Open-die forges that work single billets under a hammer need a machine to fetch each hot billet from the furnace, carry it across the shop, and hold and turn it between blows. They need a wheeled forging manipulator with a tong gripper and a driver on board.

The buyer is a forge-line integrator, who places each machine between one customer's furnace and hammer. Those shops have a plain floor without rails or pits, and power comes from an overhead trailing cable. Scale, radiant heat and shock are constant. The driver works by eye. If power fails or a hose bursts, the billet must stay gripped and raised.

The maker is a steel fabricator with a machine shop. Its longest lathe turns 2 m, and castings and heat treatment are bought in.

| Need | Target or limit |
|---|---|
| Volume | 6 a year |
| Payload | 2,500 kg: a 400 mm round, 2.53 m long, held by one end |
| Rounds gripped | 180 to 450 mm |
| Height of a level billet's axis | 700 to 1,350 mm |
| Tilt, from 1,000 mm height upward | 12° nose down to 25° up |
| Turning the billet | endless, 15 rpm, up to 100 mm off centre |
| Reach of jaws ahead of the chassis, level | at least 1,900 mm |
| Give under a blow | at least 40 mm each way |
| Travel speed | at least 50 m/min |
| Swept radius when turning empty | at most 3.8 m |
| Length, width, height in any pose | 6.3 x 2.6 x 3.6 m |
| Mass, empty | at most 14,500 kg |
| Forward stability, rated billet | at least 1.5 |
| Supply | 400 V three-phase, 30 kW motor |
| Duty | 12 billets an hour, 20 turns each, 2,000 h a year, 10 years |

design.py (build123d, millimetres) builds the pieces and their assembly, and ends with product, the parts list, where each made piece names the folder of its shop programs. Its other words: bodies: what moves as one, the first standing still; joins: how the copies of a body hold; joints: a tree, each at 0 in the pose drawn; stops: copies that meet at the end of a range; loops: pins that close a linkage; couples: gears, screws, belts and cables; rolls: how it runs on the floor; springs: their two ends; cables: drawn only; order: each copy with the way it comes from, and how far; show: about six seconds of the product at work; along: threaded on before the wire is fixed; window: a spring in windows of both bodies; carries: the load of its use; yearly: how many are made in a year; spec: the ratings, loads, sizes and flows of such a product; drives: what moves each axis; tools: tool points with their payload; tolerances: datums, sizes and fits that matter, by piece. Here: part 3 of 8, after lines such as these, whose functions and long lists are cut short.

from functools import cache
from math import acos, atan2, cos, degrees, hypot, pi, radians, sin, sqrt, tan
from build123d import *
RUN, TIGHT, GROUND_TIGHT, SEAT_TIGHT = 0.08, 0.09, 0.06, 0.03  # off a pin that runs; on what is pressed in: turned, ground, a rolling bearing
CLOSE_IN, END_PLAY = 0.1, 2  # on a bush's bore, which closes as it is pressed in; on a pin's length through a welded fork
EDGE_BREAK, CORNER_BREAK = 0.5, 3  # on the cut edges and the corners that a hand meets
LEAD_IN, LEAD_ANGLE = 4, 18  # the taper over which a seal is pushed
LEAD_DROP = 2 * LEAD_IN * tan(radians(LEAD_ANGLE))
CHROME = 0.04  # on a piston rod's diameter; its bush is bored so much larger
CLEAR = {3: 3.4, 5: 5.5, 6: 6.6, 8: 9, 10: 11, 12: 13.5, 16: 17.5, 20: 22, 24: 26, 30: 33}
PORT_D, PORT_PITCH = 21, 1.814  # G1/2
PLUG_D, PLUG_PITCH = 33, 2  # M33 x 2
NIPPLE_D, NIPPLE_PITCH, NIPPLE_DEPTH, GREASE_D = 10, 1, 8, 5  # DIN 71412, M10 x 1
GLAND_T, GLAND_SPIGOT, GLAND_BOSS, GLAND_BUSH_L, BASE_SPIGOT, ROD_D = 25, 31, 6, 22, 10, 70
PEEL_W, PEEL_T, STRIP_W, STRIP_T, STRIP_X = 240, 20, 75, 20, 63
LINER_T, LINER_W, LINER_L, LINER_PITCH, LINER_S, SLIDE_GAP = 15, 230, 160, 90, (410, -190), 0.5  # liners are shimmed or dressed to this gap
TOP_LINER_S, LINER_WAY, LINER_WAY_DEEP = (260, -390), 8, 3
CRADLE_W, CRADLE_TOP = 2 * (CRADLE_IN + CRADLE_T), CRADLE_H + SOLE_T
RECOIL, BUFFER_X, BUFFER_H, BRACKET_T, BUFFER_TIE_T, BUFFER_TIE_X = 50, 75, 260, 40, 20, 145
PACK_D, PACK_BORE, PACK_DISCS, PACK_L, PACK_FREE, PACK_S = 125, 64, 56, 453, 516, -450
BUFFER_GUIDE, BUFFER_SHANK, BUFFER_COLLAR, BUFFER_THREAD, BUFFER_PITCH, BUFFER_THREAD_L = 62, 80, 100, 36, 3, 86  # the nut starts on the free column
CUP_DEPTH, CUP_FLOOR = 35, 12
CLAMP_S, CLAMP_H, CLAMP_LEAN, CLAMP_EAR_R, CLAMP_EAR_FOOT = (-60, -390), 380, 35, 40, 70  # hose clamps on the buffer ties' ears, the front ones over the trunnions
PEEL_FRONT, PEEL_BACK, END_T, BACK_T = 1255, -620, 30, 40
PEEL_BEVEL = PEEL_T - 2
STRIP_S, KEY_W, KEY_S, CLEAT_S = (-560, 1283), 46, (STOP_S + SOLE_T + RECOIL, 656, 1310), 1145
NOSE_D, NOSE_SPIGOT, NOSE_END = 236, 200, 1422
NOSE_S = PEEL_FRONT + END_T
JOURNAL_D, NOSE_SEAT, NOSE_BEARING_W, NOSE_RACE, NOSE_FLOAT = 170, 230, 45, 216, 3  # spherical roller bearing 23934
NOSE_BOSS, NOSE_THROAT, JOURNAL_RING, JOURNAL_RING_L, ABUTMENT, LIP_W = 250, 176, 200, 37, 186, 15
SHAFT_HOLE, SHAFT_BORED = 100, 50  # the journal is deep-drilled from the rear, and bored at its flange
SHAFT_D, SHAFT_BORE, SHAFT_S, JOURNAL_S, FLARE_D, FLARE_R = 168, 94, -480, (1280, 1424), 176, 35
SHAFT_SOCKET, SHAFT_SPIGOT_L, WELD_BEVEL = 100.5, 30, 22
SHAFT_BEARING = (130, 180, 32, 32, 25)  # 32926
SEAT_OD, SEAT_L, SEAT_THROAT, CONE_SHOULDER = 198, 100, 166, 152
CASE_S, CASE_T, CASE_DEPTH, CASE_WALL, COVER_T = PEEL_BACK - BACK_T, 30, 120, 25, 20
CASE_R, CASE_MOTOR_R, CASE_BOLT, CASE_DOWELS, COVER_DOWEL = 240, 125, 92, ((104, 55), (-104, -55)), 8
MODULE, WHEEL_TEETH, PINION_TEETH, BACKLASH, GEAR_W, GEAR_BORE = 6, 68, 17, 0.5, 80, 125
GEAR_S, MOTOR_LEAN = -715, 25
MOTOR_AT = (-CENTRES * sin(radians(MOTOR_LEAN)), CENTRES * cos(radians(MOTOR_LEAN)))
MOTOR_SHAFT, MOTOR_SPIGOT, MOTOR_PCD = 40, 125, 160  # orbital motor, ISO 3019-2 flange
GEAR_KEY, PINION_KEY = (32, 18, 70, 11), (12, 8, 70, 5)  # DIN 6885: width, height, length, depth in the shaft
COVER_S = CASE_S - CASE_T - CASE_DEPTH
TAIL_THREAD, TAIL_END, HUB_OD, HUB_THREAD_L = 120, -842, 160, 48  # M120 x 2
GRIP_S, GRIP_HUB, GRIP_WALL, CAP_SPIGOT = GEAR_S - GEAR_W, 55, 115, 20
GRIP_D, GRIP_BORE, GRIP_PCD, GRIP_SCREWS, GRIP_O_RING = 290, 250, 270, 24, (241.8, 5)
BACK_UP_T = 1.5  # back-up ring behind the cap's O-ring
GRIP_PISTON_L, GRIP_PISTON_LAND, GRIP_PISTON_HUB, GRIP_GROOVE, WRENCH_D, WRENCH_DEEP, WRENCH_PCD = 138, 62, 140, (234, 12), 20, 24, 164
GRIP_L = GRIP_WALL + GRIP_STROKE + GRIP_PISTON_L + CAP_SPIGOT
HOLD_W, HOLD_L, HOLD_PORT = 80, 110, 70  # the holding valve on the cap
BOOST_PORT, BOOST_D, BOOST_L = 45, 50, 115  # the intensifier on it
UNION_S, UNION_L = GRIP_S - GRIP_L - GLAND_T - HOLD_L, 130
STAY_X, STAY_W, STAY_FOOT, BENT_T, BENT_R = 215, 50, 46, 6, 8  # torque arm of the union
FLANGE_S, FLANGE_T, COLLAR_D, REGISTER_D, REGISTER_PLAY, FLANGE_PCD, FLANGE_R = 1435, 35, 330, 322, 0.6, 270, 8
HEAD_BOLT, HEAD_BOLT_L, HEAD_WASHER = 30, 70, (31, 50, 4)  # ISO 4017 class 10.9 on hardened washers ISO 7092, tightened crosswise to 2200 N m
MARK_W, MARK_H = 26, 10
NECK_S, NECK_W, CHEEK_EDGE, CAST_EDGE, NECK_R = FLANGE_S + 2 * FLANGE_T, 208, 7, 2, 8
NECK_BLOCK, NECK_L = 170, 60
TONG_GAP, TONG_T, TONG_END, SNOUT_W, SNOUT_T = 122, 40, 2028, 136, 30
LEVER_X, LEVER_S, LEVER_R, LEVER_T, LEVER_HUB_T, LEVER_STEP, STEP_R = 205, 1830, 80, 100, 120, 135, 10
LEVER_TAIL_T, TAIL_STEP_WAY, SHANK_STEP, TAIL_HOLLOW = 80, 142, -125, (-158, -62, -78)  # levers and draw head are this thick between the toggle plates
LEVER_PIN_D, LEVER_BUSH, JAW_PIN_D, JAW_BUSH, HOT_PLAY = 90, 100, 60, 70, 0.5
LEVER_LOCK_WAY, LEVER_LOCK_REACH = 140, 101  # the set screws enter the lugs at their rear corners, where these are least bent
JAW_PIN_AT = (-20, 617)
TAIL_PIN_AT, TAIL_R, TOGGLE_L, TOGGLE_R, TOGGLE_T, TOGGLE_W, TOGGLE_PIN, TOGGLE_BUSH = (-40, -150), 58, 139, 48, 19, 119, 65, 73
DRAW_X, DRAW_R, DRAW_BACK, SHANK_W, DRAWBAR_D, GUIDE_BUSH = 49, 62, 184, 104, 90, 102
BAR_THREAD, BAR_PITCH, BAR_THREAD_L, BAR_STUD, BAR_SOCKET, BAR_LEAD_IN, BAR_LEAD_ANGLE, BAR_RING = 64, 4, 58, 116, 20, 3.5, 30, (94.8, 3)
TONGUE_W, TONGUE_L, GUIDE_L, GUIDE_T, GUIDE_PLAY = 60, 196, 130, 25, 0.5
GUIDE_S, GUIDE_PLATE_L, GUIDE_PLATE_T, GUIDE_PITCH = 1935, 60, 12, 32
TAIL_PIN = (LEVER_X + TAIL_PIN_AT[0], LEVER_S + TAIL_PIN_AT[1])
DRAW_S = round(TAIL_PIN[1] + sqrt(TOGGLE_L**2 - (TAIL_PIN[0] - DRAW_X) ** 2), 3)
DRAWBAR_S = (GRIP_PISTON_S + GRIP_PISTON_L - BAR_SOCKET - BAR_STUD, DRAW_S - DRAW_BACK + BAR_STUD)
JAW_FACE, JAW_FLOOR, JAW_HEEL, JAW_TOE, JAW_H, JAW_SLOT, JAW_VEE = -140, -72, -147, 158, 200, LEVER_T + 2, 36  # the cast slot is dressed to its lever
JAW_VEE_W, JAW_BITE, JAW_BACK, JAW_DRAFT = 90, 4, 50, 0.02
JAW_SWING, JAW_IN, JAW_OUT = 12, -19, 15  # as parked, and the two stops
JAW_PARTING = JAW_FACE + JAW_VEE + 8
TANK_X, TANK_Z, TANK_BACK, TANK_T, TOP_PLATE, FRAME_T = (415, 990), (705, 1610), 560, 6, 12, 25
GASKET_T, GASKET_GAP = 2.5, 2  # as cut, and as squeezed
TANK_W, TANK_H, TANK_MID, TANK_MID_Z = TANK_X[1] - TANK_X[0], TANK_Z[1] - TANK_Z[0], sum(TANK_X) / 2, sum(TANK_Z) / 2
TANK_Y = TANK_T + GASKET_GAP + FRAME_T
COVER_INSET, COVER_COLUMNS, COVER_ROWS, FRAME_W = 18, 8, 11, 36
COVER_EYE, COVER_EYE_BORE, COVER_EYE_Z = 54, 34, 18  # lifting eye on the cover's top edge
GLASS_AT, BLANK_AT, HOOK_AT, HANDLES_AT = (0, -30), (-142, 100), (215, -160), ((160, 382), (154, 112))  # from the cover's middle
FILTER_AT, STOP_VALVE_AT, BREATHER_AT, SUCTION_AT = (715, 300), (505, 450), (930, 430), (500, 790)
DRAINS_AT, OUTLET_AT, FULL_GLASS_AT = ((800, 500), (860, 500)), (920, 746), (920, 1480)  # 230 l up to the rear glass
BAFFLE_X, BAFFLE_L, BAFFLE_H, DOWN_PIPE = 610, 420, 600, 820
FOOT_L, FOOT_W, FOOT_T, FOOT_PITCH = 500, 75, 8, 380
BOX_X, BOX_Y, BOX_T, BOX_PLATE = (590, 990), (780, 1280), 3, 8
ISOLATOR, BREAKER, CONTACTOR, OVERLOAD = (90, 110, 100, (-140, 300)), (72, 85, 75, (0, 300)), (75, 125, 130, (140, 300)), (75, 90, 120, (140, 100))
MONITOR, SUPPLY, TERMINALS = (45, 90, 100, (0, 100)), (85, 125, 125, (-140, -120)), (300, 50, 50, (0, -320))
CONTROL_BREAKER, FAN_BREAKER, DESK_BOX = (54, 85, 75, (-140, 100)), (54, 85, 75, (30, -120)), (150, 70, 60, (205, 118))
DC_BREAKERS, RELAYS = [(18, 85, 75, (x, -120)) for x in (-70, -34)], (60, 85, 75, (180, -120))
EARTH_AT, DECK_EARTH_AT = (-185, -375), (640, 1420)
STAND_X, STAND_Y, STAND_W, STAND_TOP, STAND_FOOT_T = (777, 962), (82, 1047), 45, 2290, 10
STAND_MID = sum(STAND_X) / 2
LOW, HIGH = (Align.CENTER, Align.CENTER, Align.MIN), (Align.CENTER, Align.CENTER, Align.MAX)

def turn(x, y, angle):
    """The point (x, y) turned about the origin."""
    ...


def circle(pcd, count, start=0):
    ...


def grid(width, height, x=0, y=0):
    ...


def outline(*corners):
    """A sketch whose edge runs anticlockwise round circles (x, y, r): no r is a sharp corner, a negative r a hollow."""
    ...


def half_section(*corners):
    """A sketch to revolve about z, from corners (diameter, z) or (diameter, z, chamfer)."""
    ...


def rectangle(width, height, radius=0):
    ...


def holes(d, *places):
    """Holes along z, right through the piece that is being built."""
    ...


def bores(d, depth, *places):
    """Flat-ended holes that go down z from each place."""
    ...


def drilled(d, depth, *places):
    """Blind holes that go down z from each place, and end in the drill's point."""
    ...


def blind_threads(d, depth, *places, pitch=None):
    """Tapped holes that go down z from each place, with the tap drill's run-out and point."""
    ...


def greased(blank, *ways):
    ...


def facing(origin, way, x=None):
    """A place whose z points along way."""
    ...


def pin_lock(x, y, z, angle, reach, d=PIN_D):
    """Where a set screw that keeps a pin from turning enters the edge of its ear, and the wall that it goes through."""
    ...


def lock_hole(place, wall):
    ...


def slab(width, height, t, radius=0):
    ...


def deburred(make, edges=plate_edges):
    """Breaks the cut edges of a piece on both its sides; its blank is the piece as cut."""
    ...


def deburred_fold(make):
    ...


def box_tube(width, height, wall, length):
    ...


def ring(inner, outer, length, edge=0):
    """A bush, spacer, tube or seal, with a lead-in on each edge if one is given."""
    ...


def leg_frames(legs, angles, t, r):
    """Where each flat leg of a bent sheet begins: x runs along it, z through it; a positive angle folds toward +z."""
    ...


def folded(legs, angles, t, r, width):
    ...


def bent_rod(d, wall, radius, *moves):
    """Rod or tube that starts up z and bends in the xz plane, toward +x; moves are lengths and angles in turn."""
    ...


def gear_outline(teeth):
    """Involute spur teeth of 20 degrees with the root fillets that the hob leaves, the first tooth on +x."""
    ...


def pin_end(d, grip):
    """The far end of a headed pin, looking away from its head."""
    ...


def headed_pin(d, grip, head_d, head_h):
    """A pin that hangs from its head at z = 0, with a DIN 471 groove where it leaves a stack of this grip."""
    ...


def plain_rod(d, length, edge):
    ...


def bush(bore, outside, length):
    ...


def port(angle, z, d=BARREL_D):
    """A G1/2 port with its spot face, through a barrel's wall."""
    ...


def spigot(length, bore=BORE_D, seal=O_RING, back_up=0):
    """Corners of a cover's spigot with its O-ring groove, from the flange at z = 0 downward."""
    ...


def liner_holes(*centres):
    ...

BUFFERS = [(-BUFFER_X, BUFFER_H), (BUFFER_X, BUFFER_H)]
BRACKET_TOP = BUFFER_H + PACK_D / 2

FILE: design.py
@deburred
def make_buffer_bracket():
    """Two of them cage the buffers, which are laid into the slots with their rods."""
    with BuildPart() as bracket:
        extrude(outline((-CRADLE_W / 2, CRADLE_TOP), (CRADLE_W / 2, CRADLE_TOP), (CRADLE_W / 2 - 15, BRACKET_TOP - 15, 15), (15 - CRADLE_W / 2, BRACKET_TOP - 15, 15)), BRACKET_T)
        with BuildSketch():
            with Locations(*[(x, h + PACK_D / 2) for x, h in BUFFERS]):
                SlotCenterToCenter(PACK_D, BUFFER_SHANK + 4, rotation=90)
        extrude(amount=BRACKET_T, mode=Mode.SUBTRACT)
    return bracket.part


@deburred
def make_buffer_tie():
    """Sketched in (s, h); each of its two ears carries a hose clamp."""
    (fore, rear), end, top = CLAMP_S, PACK_S + PACK_L, BRACKET_TOP - 15
    with BuildPart() as tie:
        extrude(outline((PACK_S, CRADLE_TOP), (end, CRADLE_TOP), (end, top), (fore, CLAMP_H, CLAMP_EAR_R), (fore - CLAMP_EAR_FOOT, top),
                        (rear + CLAMP_EAR_FOOT, top), (rear, CLAMP_H, CLAMP_EAR_R), (PACK_S, top)), BUFFER_TIE_T)
        holes(8, *[(s, CLAMP_H) for s in CLAMP_S])
    return tie.part

def make_liner():
    """The groove in its back leads the grease to two holes over the peel's strips."""
    with BuildPart() as liner:
        extrude(rectangle(LINER_L, LINER_W), LINER_T)
        holes(12, *liner_holes(0))
        holes(6, (0, -STRIP_X), (0, STRIP_X))
        with BuildSketch(Plane.XY.offset(LINER_T)):
            SlotCenterToCenter(2 * STRIP_X, LINER_WAY, rotation=90)
        extrude(amount=-LINER_WAY_DEEP, mode=Mode.SUBTRACT)
    return liner.part


def make_buffer_spring():
    return ring(PACK_BORE, PACK_D, PACK_L)


GUIDE_END = PACK_L + CUP_DEPTH


def make_buffer_rod():
    """The buffer begins on its shoulder, z = 0; its collar meets the rear bracket at the end of the forward stroke."""
    thread, neck, collar, foot = BUFFER_THREAD, BUFFER_THREAD - 4.5, -BRACKET_T - RECOIL, CASE_S - PACK_S
    tip = GUIDE_END + BUFFER_THREAD_L
    with BuildPart() as rod:
        revolve(half_section((0, foot - CASE_T), (thread, foot - CASE_T, 2), (thread, foot - 5), (neck, foot - 5), (neck, foot), (BUFFER_COLLAR, foot, 1), (BUFFER_COLLAR, collar, 1), (BUFFER_SHANK, collar),
                             (BUFFER_SHANK, 0, 0.5), (BUFFER_GUIDE, 0), (BUFFER_GUIDE, GUIDE_END, 2), (neck, GUIDE_END), (neck, GUIDE_END + 5), (thread, GUIDE_END + 5), (thread, tip, 2), (0, tip)), Axis.Z)
    return rod.part


def make_buffer_cup():
    """Its nut draws it over the rod's end and so squeezes the buffer to its fitted length."""
    top, bore = CUP_DEPTH + CUP_FLOOR, BUFFER_GUIDE + 0.2
    with BuildPart() as cup:
        revolve(half_section((bore, 0, 0.5), (BUFFER_SHANK, 0, 0.5), (BUFFER_SHANK, top, 1), (BUFFER_THREAD + 2, top), (BUFFER_THREAD + 2, CUP_DEPTH), (bore, CUP_DEPTH)), Axis.Z)
    return cup.part


# ================================================================ peel
def make_peel_tube():
    """Its rear end is bevelled down to a root face: the weld to the rear plate fills the wall, and is dressed flush to pass the liners."""
    with BuildPart() as tube:
        add(box_tube(PEEL_W, PEEL_W, PEEL_T, PEEL_FRONT - PEEL_BACK))
        chamfer(tube.faces().sort_by(Axis.Z)[0].outer_wire().edges(), PEEL_BEVEL)
    return tube.part


@deburred
def make_peel_strip():
    return slab(STRIP_W, STRIP_T, STRIP_S[1] - STRIP_S[0])


def make_key_block():
    return slab(KEY_W, 40, KEY_S[1] - KEY_S[0])


def make_key_strip():
    return slab(KEY_W, 15, KEY_S[2] - KEY_S[1])


def make_strip_cleat():
    return slab(58, 4, 20)


def make_peel_front_plate():
    with BuildPart() as plate:
        extrude(rectangle(PEEL_W, PEEL_W, 12), END_T)
        holes(NOSE_SPIGOT + 1)
        holes(22, *grid(190, 190))
    return plate.part


CASE_BOLTS = grid(2 * CASE_BOLT, 2 * CASE_BOLT)


def make_peel_rear_plate():
    with BuildPart() as plate:
        extrude(rectangle(PEEL_W, PEEL_W, 12), BACK_T)
        holes(SEAT_OD + 0.2)
        holes(20, *CASE_BOLTS)
        holes(12, *CASE_DOWELS)
    return plate.part


NOSE_L, NOSE_BEARING_S = NOSE_END - NOSE_S, FLANGE_S - JOURNAL_RING_L - NOSE_BEARING_W / 2
NOSE_SEAL = (JOURNAL_RING, NOSE_SEAT, LIP_W)
NOSE_SHOULDER, NOSE_NIPPLE = NOSE_BEARING_S - NOSE_BEARING_W / 2 - NOSE_FLOAT - NOSE_S, facing((0, -NOSE_BOSS / 2, NOSE_BEARING_S - NOSE_S), (0, -1, 0))


def make_peel_nose():
    """The boss round its bearing lies behind the collar."""
    room, boss = JOURNAL_RING + 6, NOSE_SHOULDER - 5
    outside = [(NOSE_SPIGOT - 1, -50, 2), (NOSE_SPIGOT - 1, 0), (NOSE_D, 0, 6), (NOSE_D, boss - (NOSE_BOSS - NOSE_D)), (NOSE_BOSS, boss), (NOSE_BOSS, NOSE_L, 3)]
    inside = [(NOSE_SEAT, NOSE_L, 1), (NOSE_SEAT, NOSE_SHOULDER), (room, NOSE_SHOULDER, 1), (room, NOSE_SHOULDER - JOURNAL_RING_L - 5), (NOSE_THROAT, NOSE_SHOULDER - JOURNAL_RING_L - 5), (NOSE_THROAT, -50, 1)]
    with BuildPart() as nose:
        revolve(half_section(*outside, *inside), Axis.Z)
        bores(NIPPLE_D, 30, NOSE_NIPPLE)
    return nose.part


def make_nose_bearing_outer():
    with BuildPart() as outer:
        with Locations((0, 0, -NOSE_BEARING_W / 2)):
            add(plain_rod(NOSE_SEAT, NOSE_BEARING_W, 2))
        Sphere(NOSE_RACE / 2, mode=Mode.SUBTRACT)
    return outer.part


def make_nose_bearing_inner():
    """Inner ring with its two rows of rollers."""
    with BuildPart() as inner:
        Sphere((NOSE_RACE - RUN) / 2)
        Box(NOSE_SEAT, NOSE_SEAT, NOSE_BEARING_W - 6, mode=Mode.INTERSECT)
        holes(JOURNAL_D)
        with Locations((0, 0, -NOSE_BEARING_W / 2)):
            add(ring(JOURNAL_D, ABUTMENT + 4, NOSE_BEARING_W, 2))
    return inner.part


def make_journal_ring():
    """One is shrunk on at each side of the nose bearing. The front one bridges the flange's fillet, and the seal runs on it: case-hardened and ground."""
    bore, end = JOURNAL_D + SEAT_TIGHT - GROUND_TIGHT, JOURNAL_RING_L
    with BuildPart() as part:
        revolve(half_section((bore, 0, 1), (ABUTMENT, 0), (JOURNAL_RING - LEAD_DROP, 2), (JOURNAL_RING, 2 + LEAD_IN), (JOURNAL_RING, end, 1),
                             (JOURNAL_D + 2 * FLANGE_R + 4, end), (bore, end - 2 * FLANGE_R)), Axis.Z)
    return part.part


def make_bearing_seat():
    depth, bore = 2 * SHAFT_BEARING[2], SHAFT_BEARING[1] - SEAT_TIGHT
    with BuildPart() as seat:
        revolve(half_section((bore, 0, 1), (SEAT_OD, 0, 4), (SEAT_OD, SEAT_L, 2), (SEAT_THROAT, SEAT_L, 2), (SEAT_THROAT, depth), (bore, depth)), Axis.Z)
    return seat.part


# ================================================================ hollow shaft: in two lengths for the lathes
# The butt weld lies beside the rear bearings, where the shaft is hardly bent, and goes right through the wall; journal and seats are ground after welding.
SHAFT_SPIGOT = SHAFT_SOCKET - 0.05
WELD_END = ((SHAFT_BORE, -SHAFT_SPIGOT_L, 1), (SHAFT_SPIGOT, -SHAFT_SPIGOT_L, 1), (SHAFT_SPIGOT, 0), (SHAFT_SOCKET + 4, 0), (SHAFT_D, WELD_BEVEL))
FLANGE_HOLES = circle(FLANGE_PCD, 4)
SOCKET_L, JOURNAL_BORED = SHAFT_SPIGOT_L + 5, FLANGE_S + FLANGE_T - SHAFT_S - SHAFT_BORED
JOURNAL_DRILLED = JOURNAL_BORED - (SHAFT_HOLE - SHAFT_BORE)


def make_shaft_journal():
    """Shank, journal and flange are one tempered forging. The ground seat flares into the flange's fillet without a step."""
    start, end, shoulder = [s - SHAFT_S for s in (*JOURNAL_S, FLANGE_S)]
    seat = JOURNAL_D + SEAT_TIGHT
    inside = [(SHAFT_BORE, JOURNAL_BORED), (SHAFT_HOLE, JOURNAL_DRILLED), (SHAFT_HOLE, SOCKET_L), (SHAFT_SOCKET, SOCKET_L), (SHAFT_SOCKET, 0)]
    with BuildPart() as journal:
        revolve(half_section((SHAFT_D, 0), (SHAFT_D, start - 5), (seat, start), (seat, end), (FLARE_D, shoulder), (COLLAR_D, shoulder, 1),
                             (COLLAR_D, shoulder + FLANGE_T, 1), (SHAFT_BORE, shoulder + FLANGE_T, 1), *inside), Axis.Z)
        for z, radius in ((end, FLARE_R), (shoulder, FLANGE_R)):
            fillet(journal.edges().filter_by(GeomType.CIRCLE).filter_by_position(Axis.Z, z, z).sort_by(SortBy.RADIUS)[0], radius)
        holes(HEAD_BOLT, *FLANGE_HOLES)
    return journal.part


def tail_z(s):
    """The tail is drawn from its weld rearward."""
    return SHAFT_S - s


GEAR_KEY_Z = tail_z(GEAR_S - GEAR_W / 2 + 1)


def make_shaft_tail():
    seat, gear, cones, thread, end = SHAFT_BEARING[0] + SEAT_TIGHT, GEAR_BORE - RUN, tail_z(CASE_S), tail_z(GRIP_S), tail_z(TAIL_END)
    width, _, length, depth = GEAR_KEY
    with BuildPart() as tail:
        revolve(half_section(*WELD_END, (SHAFT_D, 35), (CONE_SHOULDER, 55), (CONE_SHOULDER, cones - 2 * SHAFT_BEARING[2]), (seat, cones - 2 * SHAFT_BEARING[2]), (seat, cones - 1, 1), (gear, cones - 1),
                             (gear, thread - 1, 1), (TAIL_THREAD - 4, thread - 1), (TAIL_THREAD - 4, thread + 5), (TAIL_THREAD, thread + 5), (TAIL_THREAD, end, 2), (SHAFT_BORE, end, 1)), Axis.Z)
        with BuildSketch(Plane((GEAR_BORE / 2 - depth, 0, GEAR_KEY_Z), x_dir=(0, 0, 1), z_dir=(1, 0, 0))):
            SlotOverall(length, width)
        extrude(amount=depth, mode=Mode.SUBTRACT)
    return tail.part


def make_level_mark():
    """On the flange's rim: it stands on top when the levers lie level."""
    return slab(MARK_W, MARK_H, FLANGE_T)


@deburred
def make_collar():
    return ring(REGISTER_D, COLLAR_D, FLANGE_T)


def make_gear_spacer():
    return ring(GEAR_BORE + 0.2, CONE_SHOULDER, CASE_S - GEAR_S, 1)


def keyway_top(bore, key):
    return bore / 2 - key[3] + key[1] + 0.3


def keyed_gear(teeth, width, bore, key):
    with BuildPart() as gear:
        extrude(gear_outline(teeth), width)
        holes(bore)
        Box(keyway_top(bore, key), key[0], width, align=(Align.MIN, Align.CENTER, Align.MIN), mode=Mode.SUBTRACT)
    return gear.part


def make_gear_wheel():
    return keyed_gear(WHEEL_TEETH, GEAR_W, GEAR_BORE, GEAR_KEY)


def make_pinion():
    return keyed_gear(PINION_TEETH, GEAR_W, MOTOR_SHAFT, PINION_KEY)


def make_pinion_washer():
    return ring(CLEAR[12], 56, 6)


def case_outline(inset):
    return outline((0, 0, CASE_R - inset), (*MOTOR_AT, CASE_MOTOR_R - inset))


COVER_HOLES = [turn(0, CASE_R - CASE_WALL / 2, MOTOR_LEAN + a) for a in range(60, 301, 40)]
COVER_HOLES += [(MOTOR_AT[0] + x, MOTOR_AT[1] + y) for x, y in (turn(0, CASE_MOTOR_R - CASE_WALL / 2, MOTOR_LEAN + a) for a in (-55, 0, 55))]
COVER_DOWELS = [turn(0, CASE_R - CASE_WALL / 2, MOTOR_LEAN + a) for a in (80, 280)]
MOTOR_HOLES = [turn(x, y, MOTOR_LEAN) for x, y in circle(MOTOR_PCD, 4, 45)]
HUB_SEAL, CASE_NIPPLE = (HUB_OD, 190, LIP_W), (125, 140)


@deburred
def make_gear_case_plate():
    with BuildPart() as plate:
        extrude(outline((0, 0, CASE_R), (*BUFFERS[1], 65), (*MOTOR_AT, CASE_MOTOR_R)), CASE_T)
        holes(SEAT_THROAT)
        holes(CLEAR[20], *CASE_BOLTS)
        holes(12, *CASE_DOWELS)
        holes(BUFFER_THREAD, *BUFFERS)
    return plate.part


def make_gear_case_wall():
    with BuildPart() as wall:
        extrude(case_outline(0), CASE_DEPTH)
        extrude(case_outline(CASE_WALL), CASE_DEPTH, mode=Mode.SUBTRACT)
        blind_threads(10, 22, *[facing((x, y, 0), (0, 0, -1)) for x, y in COVER_HOLES])
        with Locations(*[(x, y, 0) for x, y in COVER_DOWELS]):
            Cylinder(COVER_DOWEL / 2, 20, align=LOW, mode=Mode.SUBTRACT)
            with Locations((0, 0, 20)):
                Cone(COVER_DOWEL / 2, 0, COVER_DOWEL / 2 / tan(radians(59)), align=LOW, mode=Mode.SUBTRACT)
    return wall.part


@deburred
def make_gear_case_cover():
    with BuildPart() as cover:
        extrude(case_outline(0), COVER_T)
        holes(HUB_SEAL[1])
        holes(CLEAR[10], *COVER_HOLES)
        holes(COVER_DOWEL, *COVER_DOWELS)
        holes(12, (STAY_X, 0))
        holes(NIPPLE_D, CASE_NIPPLE)
        with Locations(MOTOR_AT):
            holes(MOTOR_SPIGOT + 0.2)
            holes(12, *MOTOR_HOLES)
    return cover.part


PINION_Z = GEAR_S - GEAR_W - COVER_S + COVER_T  # from the motor's flange


def make_rotation_motor_case():
    with BuildPart() as case:
        with Locations((0, 0, -18)):
            add(slab(146, 146, 18, 16))
        with Locations((0, 0, -120)):
            add(slab(92, 126, 102, 18))
        revolve(half_section((0, 10), (MOTOR_SPIGOT, 10, 1), (MOTOR_SPIGOT, -1), (90, -1), (90, -120), (124, -120), (124, -235, 8), (0, -235)), Axis.Z)
        with Locations((0, 75, -75)):
            Box(84, 30, 70)  # cross-port relief block
        holes(CLEAR[12], *circle(MOTOR_PCD, 4, 45))
        bores(50.1, 110, (0, 0, 10))
    return case.part


def make_rotation_motor_shaft():
    width, _, length, depth = PINION_KEY
    end = PINION_Z + GEAR_W - 1
    with BuildPart() as shaft:
        revolve(half_section((0, -99.9), (50, -99.9), (50, PINION_Z), (MOTOR_SHAFT, PINION_Z), (MOTOR_SHAFT, end, 1), (0, end)), Axis.Z)
        bores(12, 26, (0, 0, end))
        with BuildSketch(Plane((MOTOR_SHAFT / 2 - depth, 0, PINION_Z + GEAR_W / 2), x_dir=(0, 0, 1), z_dir=(1, 0, 0))):
            SlotOverall(length, width)
        extrude(amount=depth, mode=Mode.SUBTRACT)
    return shaft.part


# ================================================================ grip cylinder
BAR_SEAL, BAR_SEAL_Z, BAR_WIPER, BAR_WIPER_Z, BAR_BUSH = (DRAWBAR_D, 105, 10), 70, (DRAWBAR_D, 98, 6), 58, (100, 30)
GRIP_PORT, GRIP_HOLES = (0, GRIP_WALL + 11, GRIP_D), circle(GRIP_PCD, GRIP_SCREWS, 180 / GRIP_SCREWS)
HUB_LOCK = facing((0, -HUB_OD / 2, 41), (0, -1, 0))
HOOK_HOLES = [facing((x, y, (GRIP_HUB + GRIP_WALL) / 2), (x, y, 0)) for x, y in circle(GRIP_D, 4, 45)]


def make_grip_barrel():
    """Its hub is the nut that clamps gear wheel, spacer and bearing cones: a hook wrench draws it up, and a brass-tipped set screw locks it."""
    bore, (seat, depth) = DRAWBAR_D + 0.4, BAR_BUSH
    grooves = [c for z, (_, d, w) in ((BAR_SEAL_Z, BAR_SEAL), (BAR_WIPER_Z, BAR_WIPER)) for c in ((bore, z + w + 1), (d, z + w + 1), (d, z), (bore, z))]
    with BuildPart() as barrel:
        revolve(half_section((TAIL_THREAD, 0, 1), (HUB_OD, 0, 2), (HUB_OD, GRIP_HUB), (GRIP_D, GRIP_HUB, 4), (GRIP_D, GRIP_L, 1), (GRIP_BORE + LEAD_DROP, GRIP_L), (GRIP_BORE, GRIP_L - LEAD_IN),
                             (GRIP_BORE, GRIP_WALL), (seat, GRIP_WALL, 1), (seat, GRIP_WALL - depth), (bore, GRIP_WALL - depth), *grooves, (bore, 54, 1), (TAIL_THREAD + 1, 54), (TAIL_THREAD + 1, HUB_THREAD_L), (TAIL_THREAD, HUB_THREAD_L)), Axis.Z)
        blind_threads(10, 22, *[(x, y, GRIP_L) for x, y in GRIP_HOLES])
        port(*GRIP_PORT)
        bores(8, 30, HUB_LOCK)
        drilled(WRENCH_D, WRENCH_DEEP, *HOOK_HOLES)
    return barrel.part


def make_grip_bush():
    return bush(DRAWBAR_D + CHROME + RUN, BAR_BUSH[0], BAR_BUSH[1] - 1)


def make_grip_cap():
    with BuildPart() as cap:
        revolve(half_section((0, GLAND_T), (GRIP_D, GLAND_T, 2), (GRIP_D, 0, 1), *spigot(CAP_SPIGOT, GRIP_BORE, GRIP_O_RING, BACK_UP_T), (0, -CAP_SPIGOT)), Axis.Z)
        holes(PLUG_D)
        holes(CLEAR[10], *GRIP_HOLES)
    return cap.part


GRIP_SEAL_Z, BAR_RING_Z, PISTON_RECESS = (GRIP_PISTON_LAND - GRIP_GROOVE[1]) / 2, GRIP_PISTON_L - 7, 2
PIN_HOLES = [facing((x, y, PISTON_RECESS), (0, 0, -1)) for x, y in circle(WRENCH_PCD, 4)]


def make_grip_piston():
    """Its socket centres and seals it on the drawbar; a hydraulic pin wrench in its back draws both of the bar's ends up."""
    (groove, width), d, socket, low, land, top = GRIP_GROOVE, GRIP_BORE - 0.15, DRAWBAR_D + 0.1, GRIP_SEAL_Z, GRIP_PISTON_LAND, GRIP_PISTON_L
    plain, seat, end = BAR_THREAD + 1, top - BAR_SOCKET, PISTON_RECESS + BAR_THREAD_L
    outside = [(200, PISTON_RECESS), (204, 0), (d, 0, 2), (d, low), (groove, low), (groove, low + width), (d, low + width), (d, land, 2), (GRIP_PISTON_HUB, land), (GRIP_PISTON_HUB, top, 1)]
    inside = [(socket, top, 1), (socket, BAR_RING_Z + 2), (BAR_RING[0], BAR_RING_Z + 2), (BAR_RING[0], BAR_RING_Z - 2), (socket, BAR_RING_Z - 2), (socket, seat), (plain, seat, 0.5), (plain, end),
              (BAR_THREAD, end), (BAR_THREAD, PISTON_RECESS, 1)]
    with BuildPart() as piston:
        revolve(half_section(*outside, *inside), Axis.Z)
        drilled(WRENCH_D, WRENCH_DEEP, *PIN_HOLES)
    return piston.part


DRAWBAR_L = DRAWBAR_S[1] - DRAWBAR_S[0]


def make_drawbar():
    """One tempered bar with rolled threads, half of whose length stretches free. 13 kN m on thread-locking compound preloads each end with 1150 kN,
    so its shoulder stays shut under 900 kN of pull. The thread passes clear through the seal, which the lead-in behind the shoulder opens."""
    end = [(0, 0), (BAR_THREAD, 0), (BAR_THREAD, BAR_STUD), (DRAWBAR_D - 2 * BAR_LEAD_IN * tan(radians(BAR_LEAD_ANGLE)), BAR_STUD), (DRAWBAR_D, BAR_STUD + BAR_LEAD_IN)]
    with BuildPart() as bar:
        revolve(half_section(*end, *[(d, DRAWBAR_L - z) for d, z in end[::-1]]), Axis.Z)
    return bar.part


HOLD_SIDE, BOOST_SIDE = facing((0, -HOLD_W / 2, HOLD_PORT), (0, -1, 0)), facing((-HOLD_W / 2, 0, BOOST_PORT), (-1, 0, 0))


def make_grip_holding_valve():
    """Screws into the cap and turns with it; its passages are left out"""
    with BuildPart() as valve:
        extrude(rectangle(HOLD_W, HOLD_W, 6), HOLD_L)
        Cylinder(PLUG_D / 2, 25, align=HIGH)
        with Locations(facing((HOLD_W / 2, 0, HOLD_PORT), (1, 0, 0))):
            Cylinder(14, 35, align=LOW)  # check valve cartridge
        bores(PLUG_D, 27, (0, 0, HOLD_L))
        bores(PORT_D, 14, HOLD_SIDE)
        bores(PLUG_D, 27, BOOST_SIDE)
    return valve.part


def make_grip_intensifier():
    """The jaws close through the holding valve's check; once they bite, this raises the 140 bar to 210."""
    with BuildPart() as cartridge:
        with BuildSketch():
            RegularPolygon(BOOST_D / 2 + 2.5, 6, major_radius=False)
        extrude(amount=18)
        revolve(half_section((0, -25), (PLUG_D, -25, 1), (PLUG_D, 0), (BOOST_D, 0), (BOOST_D, BOOST_L, 2), (0, BOOST_L)), Axis.Z)
    return cartridge.part


def make_grip_accumulator():
    with BuildPart() as shell:
        revolve(half_section((0, -12), (PORT_D, -12), (PORT_D, 0), (36, 0), (36, 14), (105, 26, 14), (105, 108, 14), (30, 120), (30, 130), (0, 130)), Axis.Z)
    return shell.part


def make_union_rotor():
    with BuildPart() as rotor:
        revolve(half_section((12, -25), (PLUG_D, -25), (PLUG_D, 0), (70, 0), (70, 40, 2), (40, 40), (40, UNION_L - 25), (12, UNION_L - 25)), Axis.Z)
    return rotor.part


def make_union_housing():
    with BuildPart() as housing:
        revolve(half_section((40.1, 40.2), (84, 40.2, 3), (84, UNION_L, 3), (0, UNION_L), (0, UNION_L - 24.8), (40.1, UNION_L - 24.8)), Axis.Z)
        bores(12, 20, (0, 0, UNION_L))
    return housing.part


STAY_JOG = 2 * BENT_R + BENT_T
STAY_LEGS = ((STAY_FOOT, COVER_S - COVER_T - UNION_S + UNION_L - STAY_JOG, STAY_X + STAY_W - STAY_FOOT - STAY_JOG), (90, -90), BENT_T, BENT_R)


@deburred_fold
def make_torque_arm():
    with BuildPart() as arm:
        add(folded(*STAY_LEGS, STAY_W))
        tab = leg_frames(*STAY_LEGS)[2]
        bores(CLEAR[12], BENT_T, Pos(STAY_W / 2, STAY_W / 2, BENT_T), tab * Pos(STAY_LEGS[0][2] - STAY_W / 2, STAY_W / 2, BENT_T))
    return arm.part


# ================================================================ tongs: sketched in (x, s)
def make_drawbar_bush():
    """Run with graphite paste."""
    return bush(DRAWBAR_D + 0.2, GUIDE_BUSH, NECK_L)


GUIDE_HOLES = [(-GUIDE_PITCH / 2, 0), (GUIDE_PITCH / 2, 0)]


def make_guide_block():
    """Two of them hold the draw head's tongue between them, and take the billet's weight when the jaws stand one above the other."""
    with BuildPart() as block:
        extrude(rectangle(GUIDE_L, TONG_GAP).moved(Pos(TONG_END - GUIDE_L / 2 - GUIDE_S, 0)), GUIDE_T)
        holes(CLEAR[10], *GUIDE_HOLES)
    return block.part


def make_guide_plate():
    """Dressed to suit the cast head."""
    with BuildPart() as plate:
        extrude(rectangle(GUIDE_PLATE_L, LEVER_TAIL_T), GUIDE_PLATE_T)
        holes(10, *GUIDE_HOLES)
    return plate.part


HEAD_BACK, HEAD_RIM, HEAD_THROAT = facing((0, NECK_S - FLANGE_T, 0), (0, -1, 0), (1, 0, 0)), REGISTER_D - REGISTER_PLAY, GUIDE_BUSH + 4
HEAD_HOLES, LEVER_HOLES = [HEAD_BACK * Pos(x, y) for x, y in FLANGE_HOLES], [(-LEVER_X, LEVER_S), (LEVER_X, LEVER_S)]
LEVER_LOCKS = [pin_lock(hand * LEVER_X, LEVER_S, -(TONG_GAP + TONG_T) / 2, 90 - LEVER_LOCK_WAY * hand, LEVER_LOCK_REACH, LEVER_PIN_D) for hand in (1, -1)]
NOTCH_R = TOGGLE_PIN / 2 + 2


def tong_cheek():
    """Its outer face on top; the free edges are chamfered."""
    half = [(NECK_W / 2, NECK_S), (NECK_W / 2 + 20, 1640, -20), (255, 1775, 25), (LEVER_X, LEVER_S + 5, 82), (SNOUT_W / 2 + 6, TONG_END)]
    with BuildPart() as cheek:
        extrude(outline(*half, *[(-x, *rest) for x, *rest in half[::-1]]), TONG_T)
        for face, edge in ((-1, CHEEK_EDGE), (0, CAST_EDGE)):
            chamfer(cheek.faces().sort_by(Axis.Z)[face].edges().filter_by_position(Axis.Y, NECK_S + 1, TONG_END - 1), edge)
    return cheek.part


def toggle_openings():
    """The toggle pins go in, and are greased, through two notches and two holes in the lower cheek."""
    with BuildSketch() as openings:
        for hand in (-1, 1):
            add(outline((hand * TAIL_PIN[0], TAIL_PIN[1], NOTCH_R), (hand * (TAIL_PIN[0] + 40), TAIL_PIN[1] - 60, NOTCH_R)))
            with Locations((hand * DRAW_X, DRAW_S)):
                Circle(NOTCH_R)
    return openings.sketch


def tong_head_blank():
    with BuildPart() as head:
        with Locations(*[Rot(0, angle, 0) * Pos(0, 0, TONG_GAP / 2) for angle in (0, 180)]):
            add(tong_cheek())
        with Locations((0, NECK_S + NECK_L / 2)):
            Box(NECK_BLOCK, NECK_L, TONG_GAP)
        with Locations(HEAD_BACK):
            Cylinder(HEAD_RIM / 2, FLANGE_T, align=HIGH)
        neck = head.edges().filter_by(GeomType.LINE).filter_by_position(Axis.Y, NECK_S - 1, NECK_S + NECK_L + 1)
        fillet([edge for edge in neck if edge.is_interior], NECK_R)
        extrude(toggle_openings(), TONG_GAP, dir=(0, 0, -1), mode=Mode.SUBTRACT)
        chamfer(head.edges(Select.NEW), CAST_EDGE)
    return head.part


def make_tong_head():
    """Flange, neck and cheeks are one steel casting, so that no weld carries the billet's moment. The flange enters the collar and lies flat on the journal's."""
    with BuildPart() as head:
        add(tong_head_blank())
        chamfer([e for e in head.edges().filter_by(GeomType.CIRCLE) if e.radius > FLANGE_PCD / 2], EDGE_BREAK)
        bores(HEAD_THROAT, FLANGE_T, HEAD_BACK)
        bores(GUIDE_BUSH, FLANGE_T + NECK_L, HEAD_BACK)
        bores(CLEAR[HEAD_BOLT], FLANGE_T, *HEAD_HOLES)
        holes(LEVER_PIN_D, *LEVER_HOLES)
        for lock in LEVER_LOCKS:
            lock_hole(*lock)
    return head.part


def make_tong_nose():
    with BuildPart() as nose:
        extrude(rectangle(SNOUT_W, TONG_GAP + 2 * TONG_T, 12), SNOUT_T)
        with Locations((0, 0, SNOUT_T)):
            CounterSinkHole(10, 28, counter_sink_angle=90)
    return nose.part


def on_jaw(x, y, swing):
    """Where a point of the jaw lies on its lever."""
    x, y = turn(x, y, -swing)
    return JAW_PIN_AT[0] + x, JAW_PIN_AT[1] + y


def thin_beyond(reach, angle, t):
    """Mills both faces of a hub-thick blank down to t from this reach onward, measured along y turned by the angle; each step has a radius at its foot."""
    with BuildSketch(Plane.YZ, mode=Mode.PRIVATE) as relief:
        with Locations(*[(reach + 400, LEVER_HUB_T / 2 + face * (t / 2 + 25)) for face in (-1, 1)]):
            RectangleRounded(800, 50, STEP_R)
    extrude(relief.sketch.rotate(Axis.Z, angle), 200, both=True, mode=Mode.SUBTRACT)


LEVER_STEPS = ((LEVER_STEP, 0, LEVER_T), (LEVER_R, TAIL_STEP_WAY, LEVER_TAIL_T))


def lever_blank():
    """About its pivot; the jaw stops on the inner edge one way and on the horn the other."""
    root, heel = Vector(-79, 130), Vector(*on_jaw(JAW_FLOOR, JAW_HEEL, JAW_IN))
    waist = heel + (heel - root).normalized() * 35
    horn = on_jaw(JAW_FLOOR + 10, 100, JAW_OUT)
    with BuildPart() as lever:
        extrude(outline((*TAIL_PIN_AT, TAIL_R), (0, 0, LEVER_R), (52, 460), (-18, 630, 60), (-30, 725, 15), (*horn, 10), (*JAW_PIN_AT, 55), (waist.X, waist.Y), (root.X, root.Y), TAIL_HOLLOW), LEVER_HUB_T)
        fillet(lever.edges().filter_by(Axis.Z).sort_by_distance(waist)[0], LEVER_R)
        holes(LEVER_BUSH)
        holes(TOGGLE_BUSH, TAIL_PIN_AT)
        holes(JAW_BUSH, JAW_PIN_AT)
    return lever.part


def make_tong_lever():
    """One piece with its hub, milled all over, hardened and tempered, and never welded."""
    with BuildPart() as lever:
        add(lever_blank())
        for step in LEVER_STEPS:
            thin_beyond(*step)
    return lever.part


LEVER_BUSH_L, JAW_BUSH_L = LEVER_HUB_T - 2, LEVER_T - 2


def hard_bush(bore, outside, length):
    """Case-hardened and ground."""
    return ring(bore + CLOSE_IN, outside + GROUND_TIGHT, length, 1)

def make_lever_bush():
    return hard_bush(LEVER_PIN_D, LEVER_BUSH, LEVER_BUSH_L)


def make_toggle_bush():
    return hard_bush(TOGGLE_PIN + GROUND_TIGHT + RUN, TOGGLE_BUSH, LEVER_TAIL_T)


def make_jaw_bush():
    """Its play lets the pin grow by 600 K and passes scale; it runs in graphite paste."""
    return hard_bush(JAW_PIN_D + HOT_PLAY, JAW_BUSH, JAW_BUSH_L)


TOGGLE_LOCKS, DIMPLE_D, DIMPLE = [facing((x + way * TOGGLE_R, 0, TOGGLE_T / 2), (way, 0, 0)) for x, way in ((0, -1), (TOGGLE_L, 1))], 8.5, 2.5


def make_toggle_plate():
    """Ground to its thickness; a set screw in each end enters a dimple in the pin."""
    with BuildPart() as plate:
        extrude(outline((0, 0, TOGGLE_R), (TOGGLE_L, 0, TOGGLE_R)), TOGGLE_T)
        holes(TOGGLE_PIN, (0, 0), (TOGGLE_L, 0))
        bores(8, TOGGLE_R, *TOGGLE_LOCKS)
    return plate.part


PULLER, NIPPLE_SUNK = (20, 16), 24.8  # thread and depth for the puller, at whose floor the grease nipple sits
TOGGLE_WAY = (facing((0, 0, NIPPLE_SUNK), (0, 0, -1), (1, 0, 0)), TOGGLE_W / 2 - NIPPLE_SUNK)
DIMPLES = [facing(((TOGGLE_PIN + GROUND_TIGHT) / 2, 0, z), (1, 0, 0)) for z in (TOGGLE_T / 2, TOGGLE_W - TOGGLE_T / 2)]


def toggle_pin_blank():
    return plain_rod(TOGGLE_PIN + GROUND_TIGHT, TOGGLE_W, 1.5)


def make_toggle_pin():
    with BuildPart() as pin:
        add(greased(toggle_pin_blank(), TOGGLE_WAY))
        blind_threads(*PULLER, facing((0, 0, 0), (0, 0, -1)))
        drilled(DIMPLE_D, DIMPLE, *DIMPLES)
    return pin.part


DRAW_MOUTH, DRAW_PILOT = facing((0, -DRAW_BACK, LEVER_HUB_T / 2), (0, -1, 0)), (BAR_THREAD + 1, BAR_STUD - BAR_THREAD_L)
DRAW_STEP, DRAW_THREAD_L = (SHANK_STEP, 0, LEVER_TAIL_T), BAR_STUD + 6


def draw_head_blank():
    half = [(SHANK_W / 2, -DRAW_BACK), (SHANK_W / 2 + 40, -105, -40), (DRAW_X, 0, DRAW_R), (TONGUE_W / 2 + 12, DRAW_R + 13, -12), (TONGUE_W / 2 - 5, TONGUE_L - 5, 5)]
    with BuildPart() as head:
        extrude(outline(*half, *[(-x, *rest) for x, *rest in half[::-1]]), LEVER_HUB_T)
        holes(TOGGLE_BUSH, (-DRAW_X, 0), (DRAW_X, 0))
    return head.part


def make_draw_head():
    """Its thick shank bears the preload of the drawbar's shoulder."""
    with BuildPart() as head:
        add(draw_head_blank())
        thin_beyond(*DRAW_STEP)
        blind_threads(BAR_THREAD, DRAW_THREAD_L, DRAW_MOUTH, pitch=BAR_PITCH)
        drilled(*DRAW_PILOT, DRAW_MOUTH)
    return head.part


JAW_SEAT = JAW_H / 2 + JAW_DRAFT * (JAW_PARTING + 35)  # the cast side under the pin's head
LEVER_GRIP, JAW_GRIP = TONG_GAP + 2 * TONG_T + END_PLAY, round(2 * JAW_SEAT + END_PLAY)
LEVER_PIN, LEVER_WAY = (LEVER_PIN_D, LEVER_GRIP, 105, 18), (pin_end(LEVER_PIN_D, LEVER_GRIP), LEVER_GRIP / 2 - 15)


def make_lever_pin():
    return greased(headed_pin(*LEVER_PIN), LEVER_WAY)


JAW_PIN, JAW_PIN_END, NIPPLE_POCKET = (JAW_PIN_D, JAW_GRIP, 68, 34), pin_end(JAW_PIN_D, JAW_GRIP), (22, 10)
JAW_WAY = (JAW_PIN_END * Pos(0, 0, -12.8), JAW_GRIP / 2 - 5)


def make_jaw_pin():
    """Its grease nipple lies sunk in the lower end, safe from floor and dies"""
    with BuildPart() as pin:
        add(greased(headed_pin(*JAW_PIN), JAW_WAY))
        drilled(*NIPPLE_POCKET, JAW_PIN_END)
    return pin.part


def jaw_body():
    """A jaw about its pin, gripping toward -x; its sides, ends and slot have draft from the parting behind the vee."""
    root, slope, edge, back = JAW_FACE + JAW_VEE, JAW_VEE / JAW_VEE_W, JAW_H / 2, JAW_BACK + 2
    vee = [(root - slope * (z + dz) + bite, z + dz) for z in (26, 52, 78) for dz, bite in ((-5, 0), (0, JAW_BITE), (5, 0))] + [(JAW_FACE, JAW_VEE_W)]
    half = vee + [(JAW_FACE, edge - JAW_DRAFT * (JAW_PARTING - JAW_FACE)), (JAW_PARTING, edge), (back, edge - JAW_DRAFT * (back - JAW_PARTING)), (back, JAW_SLOT / 2 + 2.5), (JAW_FLOOR, JAW_SLOT / 2)]
    with BuildPart() as jaw:
        extrude(outline((JAW_FACE, JAW_HEEL + 1), (JAW_PARTING, JAW_HEEL), (JAW_FLOOR, JAW_HEEL + 0.7), (0, JAW_HEEL + 11, 8), (JAW_BACK - 20, -25, 20), (JAW_BACK - 20, 85, 20), (18, JAW_TOE - 14, 10),
                        (JAW_PARTING, JAW_TOE), (JAW_FACE, JAW_TOE - 1)), JAW_H, both=True)
        with BuildSketch(Plane.XZ) as section:
            Polygon((root, 0), *[(x, -z) for x, z in half], *half[::-1], align=None)
            fillet([v for v in section.vertices() if abs(v.X - JAW_FLOOR) < 0.1], 3)
        extrude(amount=200, both=True, mode=Mode.INTERSECT)
        with BuildSketch() as grooves:  # cross grooves that bite the billet
            with GridLocations(0, 46, 1, 6):
                add(outline((root - 1, -7), (root + JAW_BITE - 2, 0, 3), (root - 1, 7)))
        for way in (-1, 1):
            extrude(grooves.sketch, 110, dir=(-slope, 0, way), mode=Mode.SUBTRACT)
    return jaw.part


JAW_LOCK = pin_lock(0, 0, -(JAW_H + JAW_SLOT) / 4, 0, JAW_BACK, JAW_PIN_D)


def make_jaw():
    with BuildPart() as jaw:
        add(jaw_body())
        holes(JAW_PIN_D)
        lock_hole(*JAW_LOCK)
    return jaw.part


# ================================================================ oil tank
def rim_holes(width, height, columns, rows):
    """Screw holes evenly spaced round a cover."""
    return [((i / (columns - 1) - 0.5) * (width - 2 * COVER_INSET), (j / (rows - 1) - 0.5) * (height - 2 * COVER_INSET))
            for j in range(rows) for i in range(columns) if i in (0, columns - 1) or j in (0, rows - 1)]


def cover_frame(width, height, t, d, places, depth=0):
    with BuildPart() as frame:
        extrude(rectangle(width, height), t)
        extrude(rectangle(width - 2 * FRAME_W, height - 2 * FRAME_W, 15), t, mode=Mode.SUBTRACT)
        blind_threads(d, depth, *[(x, y, t) for x, y in places]) if depth else holes(d, *places)
    return frame.part


TANK_HOLES = rim_holes(TANK_W, TANK_H, COVER_COLUMNS, COVER_ROWS)
TANK_IN, TANK_L = TANK_W - 2 * TANK_T, TANK_BACK - TANK_T - TANK_Y
BLANK_HOLES, SUCTION_D, BOSS_D, BOSS_T = [(-52, 0), (52, 0)], 60, 60, 16
STAND_HOLES, FILTER_HOLES = [(-35, 0), (35, 0)], [(-62, 0), (62, 0)]


def make_foot_angle():
    with BuildPart() as foot:
        extrude(outline((0, 0), (FOOT_W, 0), (FOOT_W, FOOT_T), (FOOT_T, FOOT_T), (FOOT_T, FOOT_W), (0, FOOT_W)), FOOT_L)
        bores(CLEAR[10], FOOT_T, *[facing((45, FOOT_T, (FOOT_L + k * FOOT_PITCH) / 2), (0, 1, 0)) for k in (-1, 1)])
    return foot.part


@deburred
def make_tank_floor():
    return slab(TANK_IN, TANK_L, TANK_T)


@deburred
def make_tank_side():
    return slab(TANK_L, TANK_H, TANK_T)


@deburred
def make_tank_back():
    with BuildPart() as back:
        extrude(rectangle(TANK_W, TANK_H), TANK_T)
        holes(SUCTION_D + 0.2, (SUCTION_AT[0] - TANK_MID, SUCTION_AT[1] - TANK_MID_Z))
        holes(BOSS_D + 0.3, *[(x - TANK_MID, z - TANK_MID_Z) for x, z in (OUTLET_AT, FULL_GLASS_AT)])
    return back.part


def make_tank_baffle():
    """The returning oil goes round its front edge to reach the suction stub."""
    return slab(BAFFLE_L, BAFFLE_H, TANK_T)


def make_suction_stub():
    return ring(SUCTION_D - 8, SUCTION_D, 90)


@deburred
def make_tank_roof():
    """Its threads lie above the oil and are made up with sealant."""
    left, right = TANK_X[0] + TANK_T, TANK_X[1] - TANK_T
    with BuildPart() as roof:
        extrude(outline((left, TANK_Y), (right, TANK_Y), (right, TANK_Y + TANK_L), (left, TANK_Y + TANK_L)), TOP_PLATE)
        holes(PORT_D, *DRAINS_AT)
        holes(PLUG_D, STOP_VALVE_AT, BREATHER_AT)
        with Locations(FILTER_AT):
            holes(88)
            holes(10, *FILTER_HOLES)
        with Locations((STAND_MID, STAND_Y[0])):
            holes(10, *STAND_HOLES)
    return roof.part


@deburred
def make_tank_frame():
    """Its threads are blind, so that no oil passes the gasket by them."""
    return cover_frame(TANK_W, TANK_H, FRAME_T, 8, TANK_HOLES, 15)


def make_tank_gasket():
    return cover_frame(TANK_W, TANK_H, GASKET_T, CLEAR[8], TANK_HOLES)


@deburred
def make_tank_cover():
    with BuildPart() as cover:
        extrude(rectangle(TANK_W, TANK_H, 5), TANK_T)
        eye = (0, TANK_H / 2 + COVER_EYE_Z)
        extrude(outline((-COVER_EYE / 2, TANK_H / 2), (COVER_EYE / 2, TANK_H / 2), (*eye, COVER_EYE / 2)), TANK_T)
        holes(COVER_EYE_BORE, eye)
        holes(CLEAR[8], *TANK_HOLES)
        holes(BOSS_D + 0.3, GLASS_AT)
        with Locations(BLANK_AT):
            holes(CLEAR[10], *BLANK_HOLES)
    return cover.part


def make_tank_boss():
    return ring(PLUG_D, BOSS_D, BOSS_T)


def make_drain_plug():
    with BuildPart() as plug:
        with BuildSketch():
            RegularPolygon(20.5, 6, major_radius=False)
        extrude(amount=14)
        revolve(half_section((0, 0), (PLUG_D, 0), (PLUG_D, -BOSS_T, 1), (0, -BOSS_T)), Axis.Z)
    return plug.part


def make_blanking_pad():
    """Welded oil-tight behind the cover."""
    with BuildPart() as pad:
        extrude(rectangle(145, 44, 4), FRAME_T)
        blind_threads(10, 16, *[(x, y, FRAME_T) for x, y in BLANK_HOLES])
    return pad.part


def make_sight_glass_rim():
    with BuildPart() as rim:
        revolve(half_section((26, -14), (PLUG_D, -14), (PLUG_D, 0), (76, 0), (76, 7, 2), (62, 7), (62, 3), (26, 3)), Axis.Z)
    return rim.part


def make_blanking_block():
    with BuildPart() as block:
        extrude(rectangle(145, 44, 4), 20)
        holes(CLEAR[10], *BLANK_HOLES)
    return block.part


def make_handle_plate():
    with BuildPart() as plate:
        with BuildSketch():
            RectangleRounded(168, 38, 8)
        extrude(amount=TANK_T)
    return plate.part


HANDLE, HOOK = (10, 0, 12, 18, 90, 100, 90, 18), (12, 0, 14, 125, 100, 135)  # diameter, wall, radius, moves


def make_cover_handle():
    return bent_rod(*HANDLE)


def make_cover_hook():
    return bent_rod(*HOOK)


def make_hook_stud():
    return plain_rod(16, 16, 0)


def make_return_filter():
    """Its down pipe ends near the floor, under the oil."""
    with BuildPart() as body:
        revolve(half_section((0, -260), (52, -260), (52, -DOWN_PIPE), (56, -DOWN_PIPE), (56, -260), (86, -260, 8), (86, 0), (100, 0), (100, 150), (116, 150), (116, 200, 6), (40, 200), (40, 225), (0, 225)), Axis.Z)
        extrude(outline((*FILTER_HOLES[0], 14), (0, 0, 54), (*FILTER_HOLES[1], 14), (0, 0, 54)), 12)
        with Locations(Location((0, -50, 150), (90, 0, 0))):
            Cylinder(26, 50)  # clogging gauge
        bores(CLEAR[10], 12, *[(x, y, 12) for x, y in FILTER_HOLES])
    return body.part


def handwheel(d, rim, z, hub):
    with BuildPart() as wheel:
        with Locations((0, 0, z)):
            Torus(d / 2, rim / 2)
            with PolarLocations((d / 2 + hub) / 2, 3, 60):
                Box(d / 2 - hub, 0.8 * rim, 0.4 * rim)
    return wheel.part


def make_stop_valve():
    with BuildPart() as valve:
        revolve(half_section((0, -14), (PLUG_D, -14), (PLUG_D, 0), (52, 0), (52, 25), (40, 25), (40, 110), (72, 130), (72, 190), (44, 200), (44, 240), (56, 240), (56, 255), (30, 262), (30, 300), (12, 300),
                             (12, 400), (0, 400)), Axis.Z)
        add(handwheel(96, 10, 335, 0))
    return valve.part


def make_filler_breather():
    with BuildPart() as breather:
        revolve(half_section((0, -14), (PLUG_D, -14), (PLUG_D, 0), (44, 0), (44, 20), (30, 20), (30, 140), (52, 140), (52, 185, 8), (0, 185)), Axis.Z)
    return breather.part


# ================================================================ switch cabinet
BOX_W, BOX_D = BOX_Y[1] - BOX_Y[0], BOX_X[1] - BOX_X[0] - 2 * BOX_PLATE - GASKET_GAP - BOX_T
BOX_FACE, BOX_HOLES = BOX_D + BOX_PLATE + GASKET_GAP + BOX_T, rim_holes(BOX_W, TANK_H, 4, 7)
GEAR = (ISOLATOR, BREAKER, CONTACTOR, OVERLOAD, MONITOR, SUPPLY, TERMINALS, CONTROL_BREAKER, FAN_BREAKER, *DC_BREAKERS, RELAYS)
INLET_AT, DUCT_AT, ROOF_DUCT_AT, KNOB_D, KNOB_SHAFT = (0, 250), (0, -360), (-20, 120), 66, 8
# cables through the two grommets: diameter, x, y
MOTOR_LEAD, FAN_LEAD, DESK_LEAD, EARTH_LEAD, VALVE_LEAD, LAMP_LEAD = (24, 0, 25), (10, 30, 0), (22, -24, -14), (8, 14, -30), (18, 0, -10), (8, 8, 13)
SWITCH_LEAD = (8, -8, 13)


def ear_holes(width, height, depth, at=(0, 0)):
    return [(at[0], at[1] + k * (height / 2 + 8)) for k in (-1, 1)]


@deburred
def make_cabinet_back():
    with BuildPart() as back:
        extrude(rectangle(BOX_W, TANK_H), BOX_PLATE)
        holes(5, *[p for device in GEAR for p in ear_holes(*device)])
        holes(8, EARTH_AT)
    return back.part


@deburred
def make_cabinet_front_side():
    return slab(BOX_D, TANK_H, BOX_T)


@deburred
def make_cabinet_rear_side():
    with BuildPart() as side:
        extrude(rectangle(BOX_D, TANK_H), BOX_T)
        holes(64, INLET_AT)
        holes(CLEAR[5], *grid(80, 80, *INLET_AT))
        holes(110, DUCT_AT)
    return side.part


@deburred
def make_cabinet_floor():
    return slab(BOX_D, BOX_W - 2 * BOX_T, BOX_PLATE)


BOX_CENTRE = BOX_X[0] + BOX_PLATE + BOX_D / 2
